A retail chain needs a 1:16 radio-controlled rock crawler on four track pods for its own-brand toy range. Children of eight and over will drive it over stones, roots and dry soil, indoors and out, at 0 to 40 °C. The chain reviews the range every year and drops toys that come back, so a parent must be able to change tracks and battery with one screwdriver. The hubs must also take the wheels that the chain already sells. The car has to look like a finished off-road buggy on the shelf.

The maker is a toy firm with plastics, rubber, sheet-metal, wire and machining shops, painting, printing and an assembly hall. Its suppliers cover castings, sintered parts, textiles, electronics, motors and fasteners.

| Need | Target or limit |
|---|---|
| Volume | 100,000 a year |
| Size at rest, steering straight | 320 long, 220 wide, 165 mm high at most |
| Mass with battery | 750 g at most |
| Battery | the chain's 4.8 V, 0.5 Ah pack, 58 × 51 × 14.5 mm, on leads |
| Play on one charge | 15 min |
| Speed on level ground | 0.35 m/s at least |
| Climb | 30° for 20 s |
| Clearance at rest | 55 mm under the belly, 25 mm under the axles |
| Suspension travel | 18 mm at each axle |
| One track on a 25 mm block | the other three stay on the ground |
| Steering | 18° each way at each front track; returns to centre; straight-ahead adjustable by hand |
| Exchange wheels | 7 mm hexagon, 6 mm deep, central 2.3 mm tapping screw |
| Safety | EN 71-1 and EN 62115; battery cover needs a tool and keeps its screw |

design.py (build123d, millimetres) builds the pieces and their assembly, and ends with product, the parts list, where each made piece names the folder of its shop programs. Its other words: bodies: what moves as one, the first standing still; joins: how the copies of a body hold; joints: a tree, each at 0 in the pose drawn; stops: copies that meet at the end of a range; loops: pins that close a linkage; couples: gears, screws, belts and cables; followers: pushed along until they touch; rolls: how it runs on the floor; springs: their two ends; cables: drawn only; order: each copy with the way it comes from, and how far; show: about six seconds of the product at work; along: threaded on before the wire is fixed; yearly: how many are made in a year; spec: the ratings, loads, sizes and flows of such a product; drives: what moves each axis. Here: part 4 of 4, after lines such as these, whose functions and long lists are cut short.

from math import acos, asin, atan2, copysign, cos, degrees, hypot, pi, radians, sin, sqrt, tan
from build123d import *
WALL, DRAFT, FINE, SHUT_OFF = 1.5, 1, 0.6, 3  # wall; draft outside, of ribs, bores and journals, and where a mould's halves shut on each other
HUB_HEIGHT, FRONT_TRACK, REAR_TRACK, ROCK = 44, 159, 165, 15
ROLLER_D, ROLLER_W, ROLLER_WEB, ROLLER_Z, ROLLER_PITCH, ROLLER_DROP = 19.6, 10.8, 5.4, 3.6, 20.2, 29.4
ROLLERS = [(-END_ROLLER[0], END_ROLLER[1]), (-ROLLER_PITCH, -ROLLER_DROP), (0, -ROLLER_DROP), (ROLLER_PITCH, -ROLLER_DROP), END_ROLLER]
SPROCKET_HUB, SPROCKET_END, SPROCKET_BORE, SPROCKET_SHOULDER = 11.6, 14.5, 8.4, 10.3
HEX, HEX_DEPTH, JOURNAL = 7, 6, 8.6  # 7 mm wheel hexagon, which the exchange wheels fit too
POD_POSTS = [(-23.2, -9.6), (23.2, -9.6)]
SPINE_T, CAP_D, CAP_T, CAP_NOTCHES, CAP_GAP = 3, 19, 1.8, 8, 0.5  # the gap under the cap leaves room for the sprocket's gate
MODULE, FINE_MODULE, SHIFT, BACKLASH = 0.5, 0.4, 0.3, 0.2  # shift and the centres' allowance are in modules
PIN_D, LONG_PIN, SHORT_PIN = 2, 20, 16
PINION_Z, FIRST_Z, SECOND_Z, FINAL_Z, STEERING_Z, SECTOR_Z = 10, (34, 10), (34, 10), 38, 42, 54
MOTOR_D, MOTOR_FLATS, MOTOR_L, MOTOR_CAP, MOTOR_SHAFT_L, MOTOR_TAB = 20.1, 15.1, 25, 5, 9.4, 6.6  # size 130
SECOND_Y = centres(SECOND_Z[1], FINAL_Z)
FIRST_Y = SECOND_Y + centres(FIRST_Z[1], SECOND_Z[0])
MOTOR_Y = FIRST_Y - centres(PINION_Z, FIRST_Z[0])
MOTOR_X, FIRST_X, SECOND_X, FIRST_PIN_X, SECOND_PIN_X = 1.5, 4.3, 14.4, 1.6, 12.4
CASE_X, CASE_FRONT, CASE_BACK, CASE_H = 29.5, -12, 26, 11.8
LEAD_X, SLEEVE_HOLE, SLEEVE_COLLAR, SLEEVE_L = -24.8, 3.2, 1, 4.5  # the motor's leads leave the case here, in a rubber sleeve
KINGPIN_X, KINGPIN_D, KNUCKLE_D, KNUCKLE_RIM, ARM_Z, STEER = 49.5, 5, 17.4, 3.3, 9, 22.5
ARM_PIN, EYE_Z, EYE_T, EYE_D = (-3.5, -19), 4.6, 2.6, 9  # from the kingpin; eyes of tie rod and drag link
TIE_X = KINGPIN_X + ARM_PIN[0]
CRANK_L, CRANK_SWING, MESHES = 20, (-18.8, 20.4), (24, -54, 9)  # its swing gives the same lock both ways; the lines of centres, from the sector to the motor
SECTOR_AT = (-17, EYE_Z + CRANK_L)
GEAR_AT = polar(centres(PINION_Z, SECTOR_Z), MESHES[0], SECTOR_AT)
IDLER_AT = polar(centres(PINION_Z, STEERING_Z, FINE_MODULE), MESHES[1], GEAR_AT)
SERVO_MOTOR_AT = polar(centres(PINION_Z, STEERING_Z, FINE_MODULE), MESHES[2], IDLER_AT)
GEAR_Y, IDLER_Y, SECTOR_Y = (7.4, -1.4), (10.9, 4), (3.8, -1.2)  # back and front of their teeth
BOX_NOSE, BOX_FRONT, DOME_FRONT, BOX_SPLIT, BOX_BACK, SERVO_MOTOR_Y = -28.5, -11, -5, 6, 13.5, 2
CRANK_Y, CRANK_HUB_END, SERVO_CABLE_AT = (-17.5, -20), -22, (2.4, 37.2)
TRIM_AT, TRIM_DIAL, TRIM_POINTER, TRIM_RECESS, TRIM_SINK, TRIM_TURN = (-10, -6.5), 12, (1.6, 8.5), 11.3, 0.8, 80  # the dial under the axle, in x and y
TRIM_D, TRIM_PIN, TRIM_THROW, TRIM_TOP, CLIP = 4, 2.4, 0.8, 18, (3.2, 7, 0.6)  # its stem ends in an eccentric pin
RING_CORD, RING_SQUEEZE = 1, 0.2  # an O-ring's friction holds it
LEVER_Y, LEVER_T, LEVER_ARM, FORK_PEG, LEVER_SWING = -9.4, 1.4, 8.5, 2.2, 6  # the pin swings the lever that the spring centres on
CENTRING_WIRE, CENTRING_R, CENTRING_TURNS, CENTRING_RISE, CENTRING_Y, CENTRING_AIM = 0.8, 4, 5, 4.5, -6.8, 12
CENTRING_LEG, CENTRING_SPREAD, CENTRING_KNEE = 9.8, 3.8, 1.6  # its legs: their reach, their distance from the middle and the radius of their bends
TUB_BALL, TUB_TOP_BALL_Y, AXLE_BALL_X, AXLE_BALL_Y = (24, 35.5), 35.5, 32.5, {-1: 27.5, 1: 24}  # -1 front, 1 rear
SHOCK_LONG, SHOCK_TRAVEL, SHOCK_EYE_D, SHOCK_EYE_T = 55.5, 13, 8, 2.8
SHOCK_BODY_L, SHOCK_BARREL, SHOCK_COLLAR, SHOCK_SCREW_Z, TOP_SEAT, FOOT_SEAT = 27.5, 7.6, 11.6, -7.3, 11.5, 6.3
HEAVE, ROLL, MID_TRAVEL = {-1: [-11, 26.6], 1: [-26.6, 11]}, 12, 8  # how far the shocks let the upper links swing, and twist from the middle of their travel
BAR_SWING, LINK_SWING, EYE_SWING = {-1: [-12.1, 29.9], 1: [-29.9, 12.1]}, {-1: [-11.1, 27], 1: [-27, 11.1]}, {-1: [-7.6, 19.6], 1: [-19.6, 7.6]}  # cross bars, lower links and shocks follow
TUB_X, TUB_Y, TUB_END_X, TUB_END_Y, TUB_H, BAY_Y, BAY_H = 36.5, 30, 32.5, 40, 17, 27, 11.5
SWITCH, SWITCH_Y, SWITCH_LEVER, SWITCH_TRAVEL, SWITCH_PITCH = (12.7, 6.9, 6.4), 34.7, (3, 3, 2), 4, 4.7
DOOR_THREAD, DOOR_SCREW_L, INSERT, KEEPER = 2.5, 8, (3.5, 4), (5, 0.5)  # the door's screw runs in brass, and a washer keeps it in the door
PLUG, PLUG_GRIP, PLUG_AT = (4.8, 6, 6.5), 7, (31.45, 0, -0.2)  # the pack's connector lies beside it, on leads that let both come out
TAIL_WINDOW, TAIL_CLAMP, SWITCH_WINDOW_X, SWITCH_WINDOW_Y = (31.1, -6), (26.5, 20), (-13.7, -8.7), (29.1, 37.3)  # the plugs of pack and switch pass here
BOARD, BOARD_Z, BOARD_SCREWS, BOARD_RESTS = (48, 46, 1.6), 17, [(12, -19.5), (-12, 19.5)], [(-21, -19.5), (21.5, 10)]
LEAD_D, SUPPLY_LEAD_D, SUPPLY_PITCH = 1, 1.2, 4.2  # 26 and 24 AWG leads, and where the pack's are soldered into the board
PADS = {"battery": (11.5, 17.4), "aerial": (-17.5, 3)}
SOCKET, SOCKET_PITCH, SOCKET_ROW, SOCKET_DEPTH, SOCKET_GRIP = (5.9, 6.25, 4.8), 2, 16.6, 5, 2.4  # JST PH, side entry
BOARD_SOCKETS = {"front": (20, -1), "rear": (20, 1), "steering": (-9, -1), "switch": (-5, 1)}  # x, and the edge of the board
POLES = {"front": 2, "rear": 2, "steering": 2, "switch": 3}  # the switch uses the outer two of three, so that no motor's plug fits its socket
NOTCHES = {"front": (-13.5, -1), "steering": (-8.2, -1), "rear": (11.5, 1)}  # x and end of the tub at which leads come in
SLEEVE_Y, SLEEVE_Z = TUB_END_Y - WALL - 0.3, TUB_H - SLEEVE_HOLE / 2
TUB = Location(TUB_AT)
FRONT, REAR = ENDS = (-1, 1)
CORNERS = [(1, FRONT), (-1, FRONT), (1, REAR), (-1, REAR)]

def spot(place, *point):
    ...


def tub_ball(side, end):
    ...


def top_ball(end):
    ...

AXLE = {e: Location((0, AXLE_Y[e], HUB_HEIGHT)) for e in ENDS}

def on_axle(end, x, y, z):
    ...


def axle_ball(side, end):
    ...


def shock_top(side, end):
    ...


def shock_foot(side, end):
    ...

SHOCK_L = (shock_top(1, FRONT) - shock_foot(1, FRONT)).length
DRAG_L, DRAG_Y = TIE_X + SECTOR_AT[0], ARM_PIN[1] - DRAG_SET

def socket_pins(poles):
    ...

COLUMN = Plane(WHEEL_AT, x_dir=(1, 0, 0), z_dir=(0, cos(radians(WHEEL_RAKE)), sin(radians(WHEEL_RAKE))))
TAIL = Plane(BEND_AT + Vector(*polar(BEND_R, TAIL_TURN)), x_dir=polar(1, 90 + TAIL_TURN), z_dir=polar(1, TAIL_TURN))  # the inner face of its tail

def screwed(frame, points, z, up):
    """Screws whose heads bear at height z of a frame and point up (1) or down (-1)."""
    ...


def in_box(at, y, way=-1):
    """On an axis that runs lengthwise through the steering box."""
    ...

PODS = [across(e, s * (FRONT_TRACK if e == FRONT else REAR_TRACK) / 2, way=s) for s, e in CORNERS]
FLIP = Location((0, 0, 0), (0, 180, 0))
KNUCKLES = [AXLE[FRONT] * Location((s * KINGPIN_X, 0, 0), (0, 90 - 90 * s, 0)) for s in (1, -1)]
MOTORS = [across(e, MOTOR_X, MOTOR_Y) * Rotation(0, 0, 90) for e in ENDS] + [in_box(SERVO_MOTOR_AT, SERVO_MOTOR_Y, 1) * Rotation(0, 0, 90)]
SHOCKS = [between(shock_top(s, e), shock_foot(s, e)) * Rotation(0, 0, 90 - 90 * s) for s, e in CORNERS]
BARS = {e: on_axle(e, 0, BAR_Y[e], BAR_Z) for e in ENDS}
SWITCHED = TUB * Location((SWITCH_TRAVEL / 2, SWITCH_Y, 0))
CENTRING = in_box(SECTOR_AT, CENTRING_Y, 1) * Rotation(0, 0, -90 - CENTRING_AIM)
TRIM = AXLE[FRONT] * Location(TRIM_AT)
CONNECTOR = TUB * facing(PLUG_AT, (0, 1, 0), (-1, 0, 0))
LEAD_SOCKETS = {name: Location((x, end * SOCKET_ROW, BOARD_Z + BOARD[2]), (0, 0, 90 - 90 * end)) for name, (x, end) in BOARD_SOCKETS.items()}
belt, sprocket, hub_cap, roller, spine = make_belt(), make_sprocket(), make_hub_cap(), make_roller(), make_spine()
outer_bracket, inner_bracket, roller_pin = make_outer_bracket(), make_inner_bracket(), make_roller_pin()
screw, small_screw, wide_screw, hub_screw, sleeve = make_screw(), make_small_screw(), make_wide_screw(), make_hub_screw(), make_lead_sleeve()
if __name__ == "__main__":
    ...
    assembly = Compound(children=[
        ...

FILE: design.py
        *[pod * Location((0, 0, SPROCKET_END)) * hub_cap for pod in PODS],  # Hub cap
        *[pod * Location((0, 0, HEX_DEPTH + 2 * WALL - SPROCKET_END)) * hub_screw for pod in PODS],  # Hub screw
        *[pod * spine for pod in PODS],  # Spine
        *[pod * outer_bracket for pod in PODS],  # Outer bracket
        *[pod * FLIP * inner_bracket for pod in PODS],  # Inner bracket
        *[place * screw for pod in PODS for place in screwed(pod, POD_POSTS, -SPINE_T / 2 - WALL, -1)],  # Bracket screw
        *[pod * Location(at) * turn * Location((0, 0, ROLLER_Z)) * roller for pod in PODS for at in ROLLERS for turn in (Location(), FLIP)],  # Roller
        *[pod * Location((*at, -LONG_PIN / 2)) * roller_pin for pod in PODS for at in ROLLERS],  # Roller pin
    ])


# ---- The product
def copies(name, *numbers):
    return [f"{name}-{n}" for n in numbers]


def made(material, finish, *names, **more):
    return {name: {"folder": name.lower().replace(" ", "_"), "material": material, "finish": finish, **more} for name in names}


def bought(what, *names, **more):
    return {name: {"bought": what, **more} for name in names}


def xyz(v):
    return [round(c, 3) for c in v]


X, Y, Z = [1, 0, 0], [0, 1, 0], [0, 0, 1]
END_NAME = {FRONT: "front", REAR: "rear"}
CORNER_NAME = [f"{END_NAME[e]} {'left' if s > 0 else 'right'}" for s, e in CORNERS]
PINIONS = ["Pinion-1", "Pinion-2", "Steering pinion-1"]
SOCKET_COPIES = copies("Lead socket", 1, 2, 3) + ["Switch socket-1"]
BLACK, MOTOR_NAME = "#141416 plastic", "small brushed DC motor 130, 6 V, 12500 rpm, suppressed by 100 nF across its terminals"
SWITCH_NAME = "miniature on-off slider switch, 3 A 30 V, solder pins"

pieces = {
    **made("ABS", BLACK, "Tub", "Front retainer", "Rear retainer", "Battery door", "Deck", "Cockpit", "Spare top", "Spare bottom", "Left cage", "Right cage", "Cage top", "Cage tail",
           "Link cap", "Shock body", "Shock cover", "Front upper shell", "Front lower shell", "Rear upper shell", "Rear lower shell", "Steering box", "Steering lid",
           "Hub cap", "Spine", "Outer bracket", "Inner bracket", "Steering wheel"),
    **made("ABS", "#e02818 plastic", "Switch slider"),
    **made("PA6", BLACK, "Lower link", "Upper link", "Shock foot", "Knuckle", "Tie rod", "Drag link", "Steering crank"),
    **made("PP", BLACK, "Bumper", "Roller"),
    **made("acetal (POM)", "white plastic", "Pinion", "First gear", "Second gear", "Final gear", "Steering pinion", "Steering idler", "Steering gear", "Sector", "Trim lever"),
    **made("acetal (POM)", BLACK, "Sprocket", "Hub adapter", "Joint cup", "Stub axle", "Trim knob"),
    **made("rubber NR", "black rubber", "Belt"),
    **made("aluminium 5052-H32", "#18181a paint", "Roof", "Bonnet", "Left panel", "Right panel"),
    **made("steel C45", "zinc steel", "Front shaft", "Rear shaft"),
    **made("cold-heading steel C10C", "chrome", "Shock rod"),
    **made("cold-heading steel C10C", "zinc steel", "Roller pin"),
    **made("stainless steel 304", "chrome", "Shock spring"),
    **made("spring steel", "steel", "Centring spring", flexible=True),
    **made("FR4", "green", "Receiver board"),
    **bought("TAPPING 2.3x8", "Retainer screw", "Deck screw", "Cockpit screw", "Spare screw", "Shell screw", "Chin screw", "Crank screw", "Bracket screw", finish="zinc steel"),
    **bought("TAPPING 2.3x10", "Hub screw", finish="zinc steel"),
    **bought("TAPPING 2x8", "Box screw", finish="zinc steel"),
    **bought("TAPPING 2x6", "Board screw", "Side screw", "Top screw", "Cap screw", "Shock screw", "Tube screw", "Foot screw", finish="zinc steel"),
    **bought("washer-head tapping screw 2.3 x 6", "Eye screw", "Link screw", "Bumper screw", material="steel", finish="zinc steel", grams=0.4,
             threads=[{"male": True, "d": 2.3, "pitch": -1, "from": [0, 0, 0], "to": [0, 0, -6]}]),
    **bought(f"ISO7045 M{DOOR_THREAD}x{DOOR_SCREW_L}", "Door screw", finish="zinc steel"),
    **bought(f"INSERT M{DOOR_THREAD}x{INSERT[1]}", "Door insert", finish="brass"),
    **bought(f"nylon retaining washer that grips an M{DOOR_THREAD} thread, {KEEPER[0]} x {KEEPER[1]}", "Door washer", material="PA6", finish="white plastic", grams=0.01),
    **bought(f"DIN6799 {CLIP[0]}", "Trim clip", flexible=True),
    **bought(f"ISO2338 {PIN_D}x{LONG_PIN}", "First pin"),
    **bought(f"ISO2338 {PIN_D}x{SHORT_PIN}", "Second pin"),
    **bought(f"ORING {TRIM_D}x{RING_CORD}", "Trim ring", material="rubber NBR", finish="black rubber"),
    **bought("rubber strain relief sleeve with collar, for two 1 mm leads and a 3.2 mm hole", "Lead sleeve", material="rubber", finish="black rubber", grams=0.05),
    **bought(MOTOR_NAME, "Motor", material="steel", finish="zinc steel", grams=16.6),
    **bought(MOTOR_NAME, "Motor shaft", material="steel", finish="steel", grams=0.3),
    **bought(SWITCH_NAME, "Switch", material="zinc steel", finish="zinc steel", grams=1.5),
    **bought(SWITCH_NAME, "Switch lever", material="pom", finish="black plastic", grams=0.3),
    **bought("Ni-Cd battery pack 4 x AA, 4.8 V 0.5 Ah, with leads", "Battery", material="steel", finish="#2a62b8 plastic", grams=80),
    **bought("keyed 2-pole socket with leads, 2 mm pitch, 3 A", "Battery socket", material="PA6", finish="white plastic", grams=0.2),
    **bought("keyed 2-pole plug, 2 mm pitch, 3 A", "Battery plug", material="PA6", finish="white plastic", grams=0.2),
    **bought("keyed 2-pole board socket JST S2B-PH-K, side entry, 2 A", "Lead socket", material="PA6", finish="white plastic", grams=0.12),
    **bought("keyed 2-pole plug JST PHR-2 with crimped leads, 2 A", "Lead plug", material="PA6", finish="white plastic", grams=0.1),
    **bought("keyed 3-pole board socket JST S3B-PH-K, side entry, 2 A", "Switch socket", material="PA6", finish="white plastic", grams=0.16),
    **bought("keyed 3-pole plug JST PHR-3 with crimped leads, 2 A", "Switch plug", material="PA6", finish="white plastic", grams=0.13),
}

bodies = {"chassis": ["Tub-1"], "switch": ["Switch lever-1", "Switch slider-1"]}
joints = [{"name": "power switch", "type": "slide", "on": "chassis", "moves": "switch", "at": xyz(SWITCHED.position), "axis": [-1, 0, 0], "range": [0, SWITCH_TRAVEL]}]
joins = [[f"{name} plug-{n}", f"{name} socket-{n}", "press"] for name, count in (("Battery", 1), ("Lead", 3), ("Switch", 1)) for n in range(1, count + 1)]  # sprung contacts hold them, and a hand pulls them out
joins += [[socket, "Receiver board-1", "solder"] for socket in SOCKET_COPIES]
joins += [["Battery socket-1", "Battery door-1", "rests"], ["Door insert-1", "Tub-1", "press"], ["Door washer-1", "Door screw-1", "press"], ["Trim clip-1", "Trim knob-1", "snap"]]
joins += [["Steering wheel-1", "Cockpit-1", "glue"]]  # pegs in solvent cement, here and in the cage
joins += [[side, cross, "glue"] for side in ("Left cage-1", "Right cage-1") for cross in ("Cage top-1", "Cage tail-1")]
loops, couples, springs = [], [], []
stops = [{"joint": "steering", "at": swing, "between": ["Sector-1", "Steering box-1"]} for swing in CRANK_SWING]


def joint(name, kind, on, moves, at, axis, held=(), **more):
    bodies[moves] = list(held)
    joints.append({"name": name, "type": kind, "on": on, "moves": moves, "at": xyz(at), "axis": xyz(axis), **more})


def mesh(follows, drive, teeth, between):
    couples.append({"follows": follows, "drive": drive, "ratio": -teeth[1] / teeth[0], "between": between})


def motor_joint(n, name, on):
    joint(name, "hinge", on, name, MOTORS[n - 1].position, Plane(MOTORS[n - 1]).z_dir, [f"Motor shaft-{n}", PINIONS[n - 1]])
    joins.append([PINIONS[n - 1], f"Motor shaft-{n}", "press"])


# Links, shocks and pods move as the ground rises and falls under the tracks
for n, e in enumerate(ENDS, 1):
    end, axle = END_NAME[e], f"{END_NAME[e]} axle"
    case = [f"{end.title()} {half} shell-1" for half in ("upper", "lower")] + copies("Cap screw", 2 * n - 1, 2 * n) + copies("Eye screw", 2 * n + 3, 2 * n + 4)
    case += [f"{name}-{n}" for name in ("Link cap", "Motor", "First pin", "Second pin", "Lead sleeve")] + copies("Shell screw", *range(4 * n - 3, 4 * n + 1))
    if e == FRONT:
        case += copies("Box screw", 1, 2) + copies("Foot screw", 1, 2, 3) + copies("Bumper screw", 1, 2)
        case += ["Chin screw-1", "Steering box-1", "Steering lid-1", "Bumper-1", "Motor-3", "Lead sleeve-3", "Trim ring-1"]
    else:
        case += copies("Tube screw", 1, 2, 3)
    low = on_axle(e, 0, AXLE_BALL_Y[e], 0)
    joint(f"{end} suspension", "ball", "chassis", f"{end} upper link", top_ball(e), (low - top_ball(e)).normalized(), [f"Upper link-{n}"], range={"tilt": [-6.5, 6.5], "lean": HEAVE[e], "turn": [-ROLL, ROLL]},
          after={f"{end} suspension.lean": -e * MID_TRAVEL}, lifted=True)
    joint(f"{end} pitch", "hinge", f"{end} upper link", axle, BARS[e], X, case, range=BAR_SWING[e], lifted=True)
    stops += [{"joint": f"{end} suspension.lean", "at": angle, "between": [f"Shock rod-{2 * n - 1}", f"Shock body-{2 * n - 1}"]} for angle in HEAVE[e]]
    ends = copies("Joint cup" if e == FRONT else "Hub adapter", 1, 2)
    joint(f"{end} drive", "hinge", axle, f"{end} shaft", AXLE[e].position, X, [f"{end.title()} shaft-1", f"Final gear-{n}", *ends])
    joins += [[piece, f"{end.title()} shaft-1", "press"] for piece in ends]  # the hexagon carries the torque, and the shells shut them in
    joint(f"{end} second gear", "hinge", axle, f"{end} second gear", on_axle(e, SECOND_X, SECOND_Y, 0), X, [f"Second gear-{n}"])
    joint(f"{end} first gear", "hinge", axle, f"{end} first gear", on_axle(e, FIRST_X, FIRST_Y, 0), X, [f"First gear-{n}"])
    motor_joint(n, f"{end} motor", axle)
    mesh(f"{end} second gear", f"{end} drive", (SECOND_Z[1], FINAL_Z), [f"Second gear-{n}", f"Final gear-{n}"])
    mesh(f"{end} first gear", f"{end} second gear", (FIRST_Z[1], SECOND_Z[0]), [f"First gear-{n}", f"Second gear-{n}"])
    mesh(f"{end} motor", f"{end} first gear", (PINION_Z, FIRST_Z[0]), [f"Pinion-{n}", f"First gear-{n}"])

joint("steering", "hinge", "front axle", "sector", in_box(SECTOR_AT, 0).position, Y, ["Sector-1", "Steering crank-1", "Crank screw-1", "Link screw-4"], range=list(CRANK_SWING))
joint("steering gear", "hinge", "front axle", "steering gear", in_box(GEAR_AT, GEAR_Y[0]).position, Y, ["Steering gear-1"])
joint("steering idler", "hinge", "front axle", "steering idler", in_box(IDLER_AT, IDLER_Y[0]).position, Y, ["Steering idler-1"])
motor_joint(3, "steering motor", "front axle")
mesh("steering gear", "steering", (PINION_Z, SECTOR_Z), ["Steering gear-1", "Sector-1"])
mesh("steering idler", "steering gear", (PINION_Z, STEERING_Z), ["Steering idler-1", "Steering gear-1"])
mesh("steering motor", "steering idler", (PINION_Z, STEERING_Z), ["Steering pinion-1", "Steering idler-1"])
joint("trim", "hinge", "front axle", "trim knob", TRIM.position, Z, ["Trim knob-1", "Trim clip-1"], range=[-TRIM_TURN, TRIM_TURN], holds_by=["Trim ring-1", "Trim knob-1"])
joint("trim lever", "hinge", "front axle", "trim lever", in_box(SECTOR_AT, LEVER_Y).position, Y, ["Trim lever-1", "Centring spring-1"], range=[-LEVER_SWING, LEVER_SWING])
stops += [{"joint": "trim", "at": way * TRIM_TURN, "between": ["Trim knob-1", "Front lower shell-1"]} for way in (-1, 1)]
followers = [{"joint": "trim lever", "between": ["Trim lever-1", "Trim knob-1"], "pushed": True}]
# both legs rest on the trim lever's lug, and the sector's lug lifts one or the other, so that either turn winds the spring up
springs.append({"copy": "Centring spring-1", "from": ["trim lever", xyz(spot(CENTRING, CENTRING_SPREAD, -CENTRING_LEG, 0))], "to": ["sector", xyz(spot(CENTRING, -CENTRING_SPREAD, -CENTRING_LEG, CENTRING_RISE))]})

for n, ((s, e), name, pod) in enumerate(zip(CORNERS, CORNER_NAME, PODS), 1):
    axle, down = f"{END_NAME[e]} axle", (shock_foot(s, e) - shock_top(s, e)).normalized()
    joint(f"{name} link", "ball", "chassis", f"{name} link", tub_ball(s, e), (axle_ball(s, e) - tub_ball(s, e)).normalized(), [f"Lower link-{n}"], range={"tilt": [-6, 6], "lean": LINK_SWING[e], "turn": [-ROLL, ROLL]}, lifted=True)
    loops.append({"between": [f"{name} link", axle], "at": xyz(axle_ball(s, e)), "axis": X, "type": "ball"})
    spring, plunger = f"Shock spring-{n}", f"Shock rod-{n}"
    droop = round(SHOCK_L - SHOCK_LONG, 2)
    joint(f"{name} shock eye", "ball", "chassis", f"{name} shock", shock_top(s, e), down, [f"Shock body-{n}", f"Shock cover-{n}", f"Shock screw-{n}"], range={"tilt": [-6, 6], "lean": EYE_SWING[e], "turn": [-5, 5]}, lifted=True)
    joint(f"{name} shock", "slide", f"{name} shock", f"{name} shock rod", shock_foot(s, e), -down, [f"Shock foot-{n}", plunger, spring], range=[droop, droop + SHOCK_TRAVEL], lifted=True)
    loops.append({"between": [f"{name} shock rod", axle], "at": xyz(shock_foot(s, e)), "axis": X, "type": "ball"})
    stops += [{"joint": f"{name} shock", "at": at, "between": [plunger, f"Shock body-{n}"]} for at in (droop, droop + SHOCK_TRAVEL)]
    joins.append([plunger, f"Shock foot-{n}", "press"])
    springs.append({"copy": spring, "from": [f"{name} shock rod", xyz(shock_foot(s, e) - down * FOOT_SEAT)], "to": [f"{name} shock", xyz(shock_top(s, e) + down * TOP_SEAT)]})
    hub, carrier, drive = [f"Sprocket-{n}", f"Hub cap-{n}", f"Hub screw-{n}"], axle, "rear drive"
    if e == FRONT:
        carrier, drive = f"{name} knuckle", f"{name} hub"
        joint(f"{name} kingpin", "hinge", axle, carrier, KNUCKLES[n - 1].position, Z, [f"Knuckle-{n}", *copies("Link screw", *((1,) if s > 0 else (2, 3)))], range=[-STEER, STEER])
        joint(drive, "hinge", carrier, drive, pod.position, X, [f"Stub axle-{n}", *hub])
        couples.append({"follows": drive, "drive": "front drive", "ratio": 1, "between": [f"Stub axle-{n}", f"Joint cup-{n}"]})  # the mean ratio of pin and cup
    else:
        bodies["rear shaft"] += hub
    frame = [f"{part}-{n}" for part in ("Spine", "Outer bracket", "Inner bracket", "Belt")] + copies("Bracket screw", 2 * n - 1, 2 * n)
    joint(f"{name} pod", "hinge", carrier, f"{name} pod", pod.position, X, frame, range=[-ROCK, ROCK], lifted=True)  # it hangs on the sprocket's hub, which turns in it
    stops += [{"joint": f"{name} pod", "at": way * ROCK, "between": [f"Inner bracket-{n}", f"Knuckle-{n}" if e == FRONT else "Rear upper shell-1"]} for way in (-1, 1)]
    for k, at in enumerate(ROLLERS, 1):
        pin = 5 * (n - 1) + k
        joint(f"{name} roller {k}", "hinge", f"{name} pod", f"{name} roller {k}", spot(pod, *at, 0), X, [f"Roller pin-{pin}", *copies("Roller", 2 * pin - 1, 2 * pin)])
        joins += [[half, f"Roller pin-{pin}", "press"] for half in copies("Roller", 2 * pin - 1, 2 * pin)]
        couples.append({"follows": f"{name} roller {k}", "drive": drive, "between": [f"Roller-{2 * pin}", f"Sprocket-{n}"], "belt": f"Belt-{n}"})

joint("tie rod", "hinge", "front right knuckle", "tie rod", on_axle(FRONT, -TIE_X, ARM_PIN[1], -EYE_Z), Z, ["Tie rod-1"], range=[-25, 25])
loops.append({"between": ["tie rod", "front left knuckle"], "at": xyz(on_axle(FRONT, TIE_X, ARM_PIN[1], -EYE_Z)), "axis": Z})
joint("drag link", "ball", "front right knuckle", "drag link", on_axle(FRONT, -TIE_X, ARM_PIN[1], EYE_Z), Z, ["Drag link-1"], range={"tilt": [-4, 4], "lean": [-4, 4], "turn": [-29, 21]})
loops.append({"between": ["drag link", "sector"], "at": xyz(on_axle(FRONT, SECTOR_AT[0], DRAG_Y, EYE_Z)), "axis": Y, "type": "ball"})

UP, DOWN = xyz(Plane(TUB).z_dir), xyz(-Plane(TUB).z_dir)
TOP, BOTTOM, AHEAD, AFT, LEFT, RIGHT = Z, [0, 0, -1], [0, -1, 0], Y, X, [-1, 0, 0]


def put(what, way=None, travel=15, **more):
    step = {"put": [what] if isinstance(what, str) else what, **more}
    return {**step, "from": xyz(way), "travel": travel} if way else step


def group(name, *steps):
    return {"group": name, "steps": list(steps)}


def motor_group(n):
    return group(f"motor {n}", put([f"Motor-{n}", f"Motor shaft-{n}"]), put(PINIONS[n - 1], Plane(MOTORS[n - 1]).z_dir, 10))


def rolled_in(what, end, y, mate_y):
    """A wheel rolls down into its seat round the pinion that is there already."""
    way, near = copysign(1, y - mate_y), MODULE * (PINION_Z + BACKLASH) / 2
    return put(what, turn={"at": xyz(on_axle(end, 0, mate_y + way * near, 1)), "axis": X, "angle": -end * way * 30}, path=[[0, -end * way * 1.4, 0.6], [0, 0, 25]])


def gear_steps(n, end):
    return [put(f"@motor {n}", TOP, 25), rolled_in(f"@first gear {n}", end, FIRST_Y, MOTOR_Y), rolled_in(f"@second gear {n}", end, SECOND_Y, FIRST_Y)]


order = [motor_group(n) for n in (1, 2, 3)]
order += [group(f"{name.lower()} gear {n}", put(f"{name} gear-{n}"), put(f"{name} pin-{n}", LEFT, 22)) for name in ("First", "Second") for n in (1, 2)]
order += [
    group("rear shaft", put("Rear shaft-1"), put("Final gear-2", LEFT, 55), put("Hub adapter-1", LEFT), put("Hub adapter-2", RIGHT)),
    group("rear axle", put("Rear lower shell-1"), *gear_steps(2, REAR), rolled_in("@rear shaft", REAR, 0, SECOND_Y), put(copies("Lower link", 3, 4) + ["Lead sleeve-2"], TOP, 20), put("Rear upper shell-1", TOP, 40),
          put(copies("Shell screw", 5, 6, 7, 8) + copies("Tube screw", 1, 2, 3), BOTTOM, 20)),
    # a gripper on each knuckle carries this group: stub axles and shaft are captive between them
    group("front shaft", put("Front shaft-1"), put("Final gear-1", LEFT, 32), put("Joint cup-1", LEFT, 18), put("Joint cup-2", RIGHT, 18), put("Stub axle-1", LEFT), put("Stub axle-2", RIGHT),
          put("Knuckle-1", LEFT, 30), put("Knuckle-2", RIGHT, 30), put("Tie rod-1", BOTTOM, 12), put(copies("Link screw", 1, 2), BOTTOM)),
    group("steering lid", put("Steering lid-1"), put("Lead sleeve-3", AHEAD)),
    group("sector", put("Sector-1"), put("Centring spring-1", AHEAD, 20), put("Trim lever-1", AHEAD, 22)),
    group("steering box", put("Steering box-1"), put("@motor 3", AFT, 35), put("@sector", AFT, 28), put("Steering gear-1", AFT), put("Steering idler-1", AFT), put("@steering lid", AFT),
          put(copies("Box screw", 1, 2), AHEAD, 26), put("Steering crank-1", AHEAD, 20), put("Crank screw-1", AHEAD, 20), put("Drag link-1", AHEAD), put("Link screw-4", AHEAD)),
    group("front axle", put("Front lower shell-1"), put("Trim ring-1", BOTTOM, 8), put("Trim knob-1", BOTTOM, 35), put("Trim clip-1", AFT, 8), *gear_steps(1, FRONT), put("@front shaft", TOP, 30),
          put(copies("Lower link", 1, 2) + ["Lead sleeve-1"], TOP, 20), put("Front upper shell-1", TOP, 40), put(copies("Shell screw", 1, 2, 3, 4), BOTTOM, 22), put("Chin screw-1", TOP, 22),
          put("@steering box", TOP, 35), put(copies("Foot screw", 1, 2, 3) + ["Link screw-3"], TOP, 35), put("Bumper-1", AHEAD, 25), put(copies("Bumper screw", 1, 2), BOTTOM)),
    group("board", put("Receiver board-1"), put(SOCKET_COPIES, UP, 8)),
    group("connector", put("Battery socket-1"), put("Battery plug-1", -Plane(CONNECTOR).z_dir, 8)),
    group("deck", put("Cockpit-1"), put("Steering wheel-1", Plane(TUB * COLUMN.location).z_dir, 10), put("Spare bottom-1", UP), put("Spare top-1", UP, 20), put("Spare screw-1", DOWN, 26),
          put("Deck-1", DOWN, 25), put(copies("Cockpit screw", 1, 2, 3, 4), DOWN, 22)),
]
for n, ((s, e), shock, pod) in enumerate(zip(CORNERS, SHOCKS, PODS), 1):
    out, along, rollers = Plane(pod).z_dir, -Plane(shock).z_dir, range(5 * n - 4, 5 * n + 1)
    order += [
        group(f"shock {n}", put(f"Shock body-{n}"), put(f"Shock rod-{n}", Plane(shock).x_dir, 8), put(f"Shock cover-{n}", Plane(shock).x_dir, 10), put(f"Shock screw-{n}", Plane(shock).x_dir),
              put(f"Shock spring-{n}", along, 40), put(f"Shock foot-{n}", along, 10)),
        group(f"pod {n}", put(f"Spine-{n}"), put(copies("Roller pin", *rollers), out), put(copies("Roller", *[2 * k for k in rollers]), -out), put(f"Inner bracket-{n}", -out, 18), put(f"Sprocket-{n}", out, 32),
              put(f"Belt-{n}", out, 36), put(copies("Roller", *[2 * k - 1 for k in rollers]), out), put(f"Outer bracket-{n}", out, 18), put(copies("Bracket screw", 2 * n - 1, 2 * n), -out, 25)),
    ]
order += [
    put("Tub-1"), put("Door insert-1", DOWN, 8), put(["Switch-1", "Switch lever-1"], DOWN), put("Switch slider-1", DOWN), put("@board", UP), put(copies("Board screw", 1, 2), UP),
    put("@front axle", DOWN, 20), put("Front retainer-1", DOWN, 8), put("@rear axle", DOWN, 20), put("Rear retainer-1", DOWN, 8), put(copies("Retainer screw", *range(1, 9)), DOWN),
    put(copies("Lead sleeve", 4, 5, 6), UP), *[put(socket.replace("socket", "plug"), path=[xyz(Plane(TUB * place).y_dir * (SOCKET_DEPTH + 0.5)), [0, 0, 15]]) for socket, place in zip(SOCKET_COPIES, LEAD_SOCKETS.values())],
    put(copies("Upper link", 1, 2), TOP, 30), put(copies("Link cap", 1, 2), TOP, 30), put(copies("Cap screw", 1, 2, 3, 4), TOP, 30), put("@deck", UP, 20), put(copies("Deck screw", 1, 2, 3, 4), DOWN, 22),
    *[put(f"@shock {n}", (s, 0, 0)) for n, (s, e) in enumerate(CORNERS, 1)], put(copies("Eye screw", 1, 3, 5, 7), LEFT, 12), put(copies("Eye screw", 2, 4, 6, 8), RIGHT, 12),
    put("Left cage-1", LEFT, 20), put("Cage top-1", path=[[-3, 0, 0], [0, 0, 40]]), put("Cage tail-1", path=[[-3, 0, 0], [0, 20, -2]]), put("Right cage-1", RIGHT, 20),
    put("Left panel-1", LEFT), put(copies("Side screw", 1, 2, 3, 4), LEFT), put("Side screw-5", Plane(TUB * TAIL.location).z_dir),
    put("Right panel-1", RIGHT), put(copies("Side screw", 6, 7, 8, 9), RIGHT), put("Side screw-10", Plane(TUB * TAIL.location).z_dir - Vector(2 * TAIL.z_dir.X, 0, 0)),
    put(["Roof-1", "Bonnet-1"], UP, 30), put(copies("Top screw", *range(1, 9)), UP),
    *[step for n, (s, e) in enumerate(CORNERS, 1) for step in (put(f"@pod {n}", (s, 0, 0)), put(f"Hub cap-{n}", (s, 0, 0), 26), put(f"Hub screw-{n}", (s, 0, 0), 34))],
    put("Battery-1", DOWN, 20), put("@connector", DOWN, 20), put("Door washer-1", DOWN, 8),  # the connector is joined outside the bay, and tucked in beside the pack
    put("Battery door-1", turn={"at": xyz(spot(TUB, 0, TUB_Y + 2.6, 0)), "axis": X, "angle": 7}, path=[[0, -3, -0.2], [0, 0, -20]]), put("Door screw-1", DOWN),
]


def lead(colour, *runs, d=LEAD_D):
    """A lead through runs of (body, frame, points). It runs smoothly from point to point; a fourth number holds it along y, as a sleeve does."""
    way = [(body, spot(frame, *p[:3]), p[3:] and Plane(frame).y_dir * p[3]) for body, frame, points in runs for p in points]
    line = [way[0][1], *[p for _, p, _ in way], way[-1][1]]
    smooth = [((p - a).normalized() if p != a else Vector()) + ((b - p).normalized() if p != b else Vector()) for a, p, b in zip(line, line[1:], line[2:])]
    return {"d": d, "finish": f"{colour} rubber", "through": [[body, xyz(p), xyz(held or free)] for (body, p, held), free in zip(way, smooth)]}


def into_plug(name, way):
    x, end = BOARD_SOCKETS[name]
    return x + end * way * socket_pins(POLES[name])[-1], end * (SOCKET_ROW + SOCKET[1] + SOCKET_GRIP), BOARD_Z + BOARD[2] + SOCKET[2] / 2, -end


def into_tub(name, way):
    x, end = NOTCHES[name]
    sleeve = [(x + end * way * LEAD_D / 2, end * (SLEEVE_Y + along), SLEEVE_Z, -end) for along in (SLEEVE_L, -SLEEVE_COLLAR)]
    over = [(x + 1.2 - 0.6 * way, -32.5, 18.5), (x + 5, -29.2 + 0.55 * way, 22.8), (2, -29.2 + 0.55 * way, 23.2), (15.5, -29.8 + 0.55 * way, 22.2)] * (name == "front")  # it passes over the steering's leads
    return [*sleeve, *over, into_plug(name, way)]


def drive_lead(end, way, colour):
    """Its loop allows for the axle's whole travel."""
    tab, name, pair = MOTOR_X - MOTOR_L - 2.5, END_NAME[end], 0.6 * way
    sleeve = [(LEAD_X, -end * (CASE_BACK - WALL + along), way * LEAD_D / 2, -end) for along in (-SLEEVE_COLLAR, SLEEVE_L)]
    case = [(tab, -end * (MOTOR_Y + 1), way * MOTOR_TAB, -end), *sleeve, (LEAD_X + 5, -end * (CASE_BACK + 11), pair)]
    if end == REAR:
        loop = [(0, TUB_END_Y + 9, -9 + pair), (17 + pair, TUB_END_Y + 12, 0), (13 + pair, TUB_END_Y + 11, 10)]
    else:
        loop = [(-9, -TUB_END_Y - 10, -14 + pair), (-9 - pair, -TUB_END_Y - 8, -4), (-14 - pair, -TUB_END_Y - 14, 4), (-14 - pair, -TUB_END_Y - 12, 13)]
    return lead(colour, (f"{name} axle", AXLE[end], case), ("chassis", TUB, loop + into_tub(name, way)))


def steering_lead(way):
    """It returns in the corner under the motor and rises inside the lid; outside it hangs in a loop that allows for the axle's whole travel."""
    (x, z), (hx, hz), tab, pair = SERVO_MOTOR_AT, SERVO_CABLE_AT, SERVO_MOTOR_Y - MOTOR_L - 3, 0.6 * way
    start = [(x + 0.5, tab, z + MOTOR_TAB), (x + 3.5, tab, z + 1), (x + 5.8, tab, z - 6)] if way > 0 else [(x + 0.5, tab, z - MOTOR_TAB), (x + 3.6, tab, z - 8.2)]
    corner = [(x - 2, 9 + pair, z + 7.5 + pair / 2), (x - 5.8, 9 + pair, z + 8.3), (hx + 4.4 + pair / 2, 8.9 + pair, hz - 1.6 + pair / 2)]  # side by side round the dome's corner, clear of the idler
    rise = [(x + 6.2 + pair, 6.5, z - 7.5), (x + 6.4 + pair, 8.2, z), (x + 3.6 + pair, 8.4, z + 6 + pair), *corner, (hx + 2.6, 8.5, hz + pair)]
    box = [*start, *[(x + 6.2 + pair, run, z - 9.5, 1) for run in (tab + 3.4, 2)], *rise, *[(hx, BOX_BACK - WALL + along, hz + way * LEAD_D / 2, 1) for along in (-SLEEVE_COLLAR, SLEEVE_L)],
           (hx - 4 + pair, BOX_BACK + 10, hz - 4 + pair), (hx - 13, BOX_BACK + 14 + pair, hz - 13)]
    return lead("black", ("front axle", AXLE[FRONT], box), ("chassis", TUB, [(-19 + pair, -TUB_END_Y - 23, 8), (-12 + pair, -TUB_END_Y - 18, 14 + pair), (-8.5 - pair, -TUB_END_Y - 10, SLEEVE_Z), *into_tub("steering", way)]))


def supply_leads(way, colour):
    """The pack's leads and the car's are folded in the slot beside the pack, so that the connector comes right out of the bay."""
    (x, y, z), (wx, wy), (clamp, level), (px, py), pair = PLUG_AT, TAIL_WINDOW, TAIL_CLAMP, PADS["battery"], 0.65 * way
    pack = [(27 + pair, 23, 9.1 - pair), (27.4 + pair, 18, 10.1 - pair / 2, -1), (28 + pair, -5, 10.1 - pair / 2, -1), (30.4 + pair / 2, y - 11.8 + pair, 5), (x, y - PLUG_GRIP, z + way, 1)]
    tail = [(x, y + PLUG[2], z + way, 1), (x, y + 10.9 - pair, 4.2), (x, y + PLUG[2], 8.6 - pair, -1), (wx, wy + 4.4, 8.6 - pair, -1), (wx, wy - pair, BAY_H + WALL), (wx - 0.3, wy - pair, level - 2.4), (clamp + 1, wy - pair, level + 0.45),
            (clamp - 2, wy - pair, level + 0.5), (18, wy + 3 - pair, level + 2), (px + 1 - pair, 5, level + 3), (px - way * SUPPLY_PITCH / 2, py - 4.5, level + 3), (px - way * SUPPLY_PITCH / 2, py - 0.4, level + 0.4), (px - way * SUPPLY_PITCH / 2, py, BOARD_Z + BOARD[2])]
    switch = [(SWITCH_PITCH * (way > 0), SWITCH_Y - 0.6, 8.5 + pair), (-5, SWITCH_Y - 1.5, 8.7 + pair), (-8.4, SWITCH_Y - 1.3, 9.8 + pair), (-11.8 + pair, SWITCH_Y - 1.3, 15), (-9.5 + pair, SWITCH_Y - 3, 20), into_plug("switch", way)]
    return [lead(sheath, ("chassis", TUB, points), d=SUPPLY_LEAD_D) for sheath, points in ((colour, pack), (colour, tail), ("red", switch))]


# Rails: 4.8 V, 2.2 A with all motors stalled, from the pack through its keyed connector, the resettable fuse F1 and the switch on the three-pole plug J5; 3.3 V, 30 mA, from the regulator U1 for radio and controller.
# Each motor stalls at 0.72 A and has a bridge, a shunt of 0.1 ohm and a keyed plug of its own: front J2 and rear J3 on the driver U4, by a red and a black lead; steering J4 on U5, by two black leads.
# Both drive motors point their shafts to the left and have the red lead on the upper tab, which is the plus one, and on pin 1, which is output 1 of the bridge: so the axles turn the same way.
# The controller reads the three shunts. It cuts the drive when either motor has drawn over 0.6 A for 1 s or over 0.4 A for 30 s, until the trigger is let go and the motor has rested as long.
# It holds the steering on its stop with a third of the current, and on release helps the spring with a short reverse pulse that is weaker than the spring's preload.
# F1 holds 1.5 A and is there for shorts, and for swapped poles through D1. D1 also clamps the rail when the car is pushed with the switch off.
# The switch is the stop, and the controller turns all bridges off when the radio falls silent. There are no brakes or encoders. The aerial is a wire of 31 mm.
cables = [drive_lead(e, way, colour) for e in ENDS for way, colour in ((1, "red"), (-1, "black"))] + [steering_lead(way) for way in (1, -1)] + supply_leads(1, "red") + supply_leads(-1, "black")
cables.append(lead("white", ("chassis", TUB, [(*PADS["aerial"], BOARD_Z + BOARD[2]), (*PADS["aerial"], BOARD_Z + 2.6), (-21, 1, BOARD_Z + 6), (-24, -6, BOARD_Z + 6), (-24, -21, BOARD_Z + 6)])))


def drive(turn):
    return {"front drive": turn, "rear drive": turn}


def climb(end, lift, twist, rock):
    name = END_NAME[end]
    return {f"{name} suspension.lean": -end * lift, f"{name} suspension.turn": twist, f"{name} {'left' if twist * end < 0 else 'right'} pod": rock}


product = {
    "name": "RC tracked rock crawler toy car", "yearly": 100000, "pieces": pieces, "bodies": bodies, "joins": joins, "joints": joints, "stops": stops, "loops": loops, "couples": couples, "followers": followers,
    "springs": springs, "cables": cables,
    # behind its driver a motor stalls at 2.6 N mm and runs free at 9900 rpm; the ratios are 43.9 and 95.3, each gear stage loses a tenth, and a motor lasts at a third of its stall torque
    "drives": [{"joint": "front drive", "by": ["Motor-1", "Motor shaft-1"], "rated": 0.027, "peak": 0.083, "speed": 1350},
               {"joint": "rear drive", "by": ["Motor-2", "Motor shaft-2"], "rated": 0.027, "peak": 0.083, "speed": 1350},
               {"joint": "steering", "by": ["Motor-3", "Motor shaft-3"], "rated": 0.06, "peak": 0.18, "speed": 140}],
    "rolls": {"along": AHEAD, "wheels": [[f"{name} roller 3", f"Roller-{10 * n - 4}"] for n, name in enumerate(CORNER_NAME, 1)], "driven_by": "rear left roller 3"},  # it runs on its belts, which all four sprockets drive
    "spec": {"size": [200, 290, 143], "grams": 660, "volts": 4.8, "run_hours": 0.25},
    "order": order,
    "show": [{"move": drive(180), "seconds": 1},
             {"move": {**drive(360), "steering": CRANK_SWING[1]}, "seconds": 1},
             {"move": {**drive(540), "steering": CRANK_SWING[0]}, "seconds": 1},
             {"move": {**drive(720), "steering": 0, **climb(FRONT, 15, 4, -12)}, "seconds": 1},
             {"move": {**drive(900), **climb(FRONT, 0, 4, 0), "front suspension.turn": 0, **climb(REAR, 15, -4, -10)}, "seconds": 1},
             {"move": {**drive(1080), **climb(REAR, 0, -4, 0), "rear suspension.turn": 0}, "seconds": 1}],
}
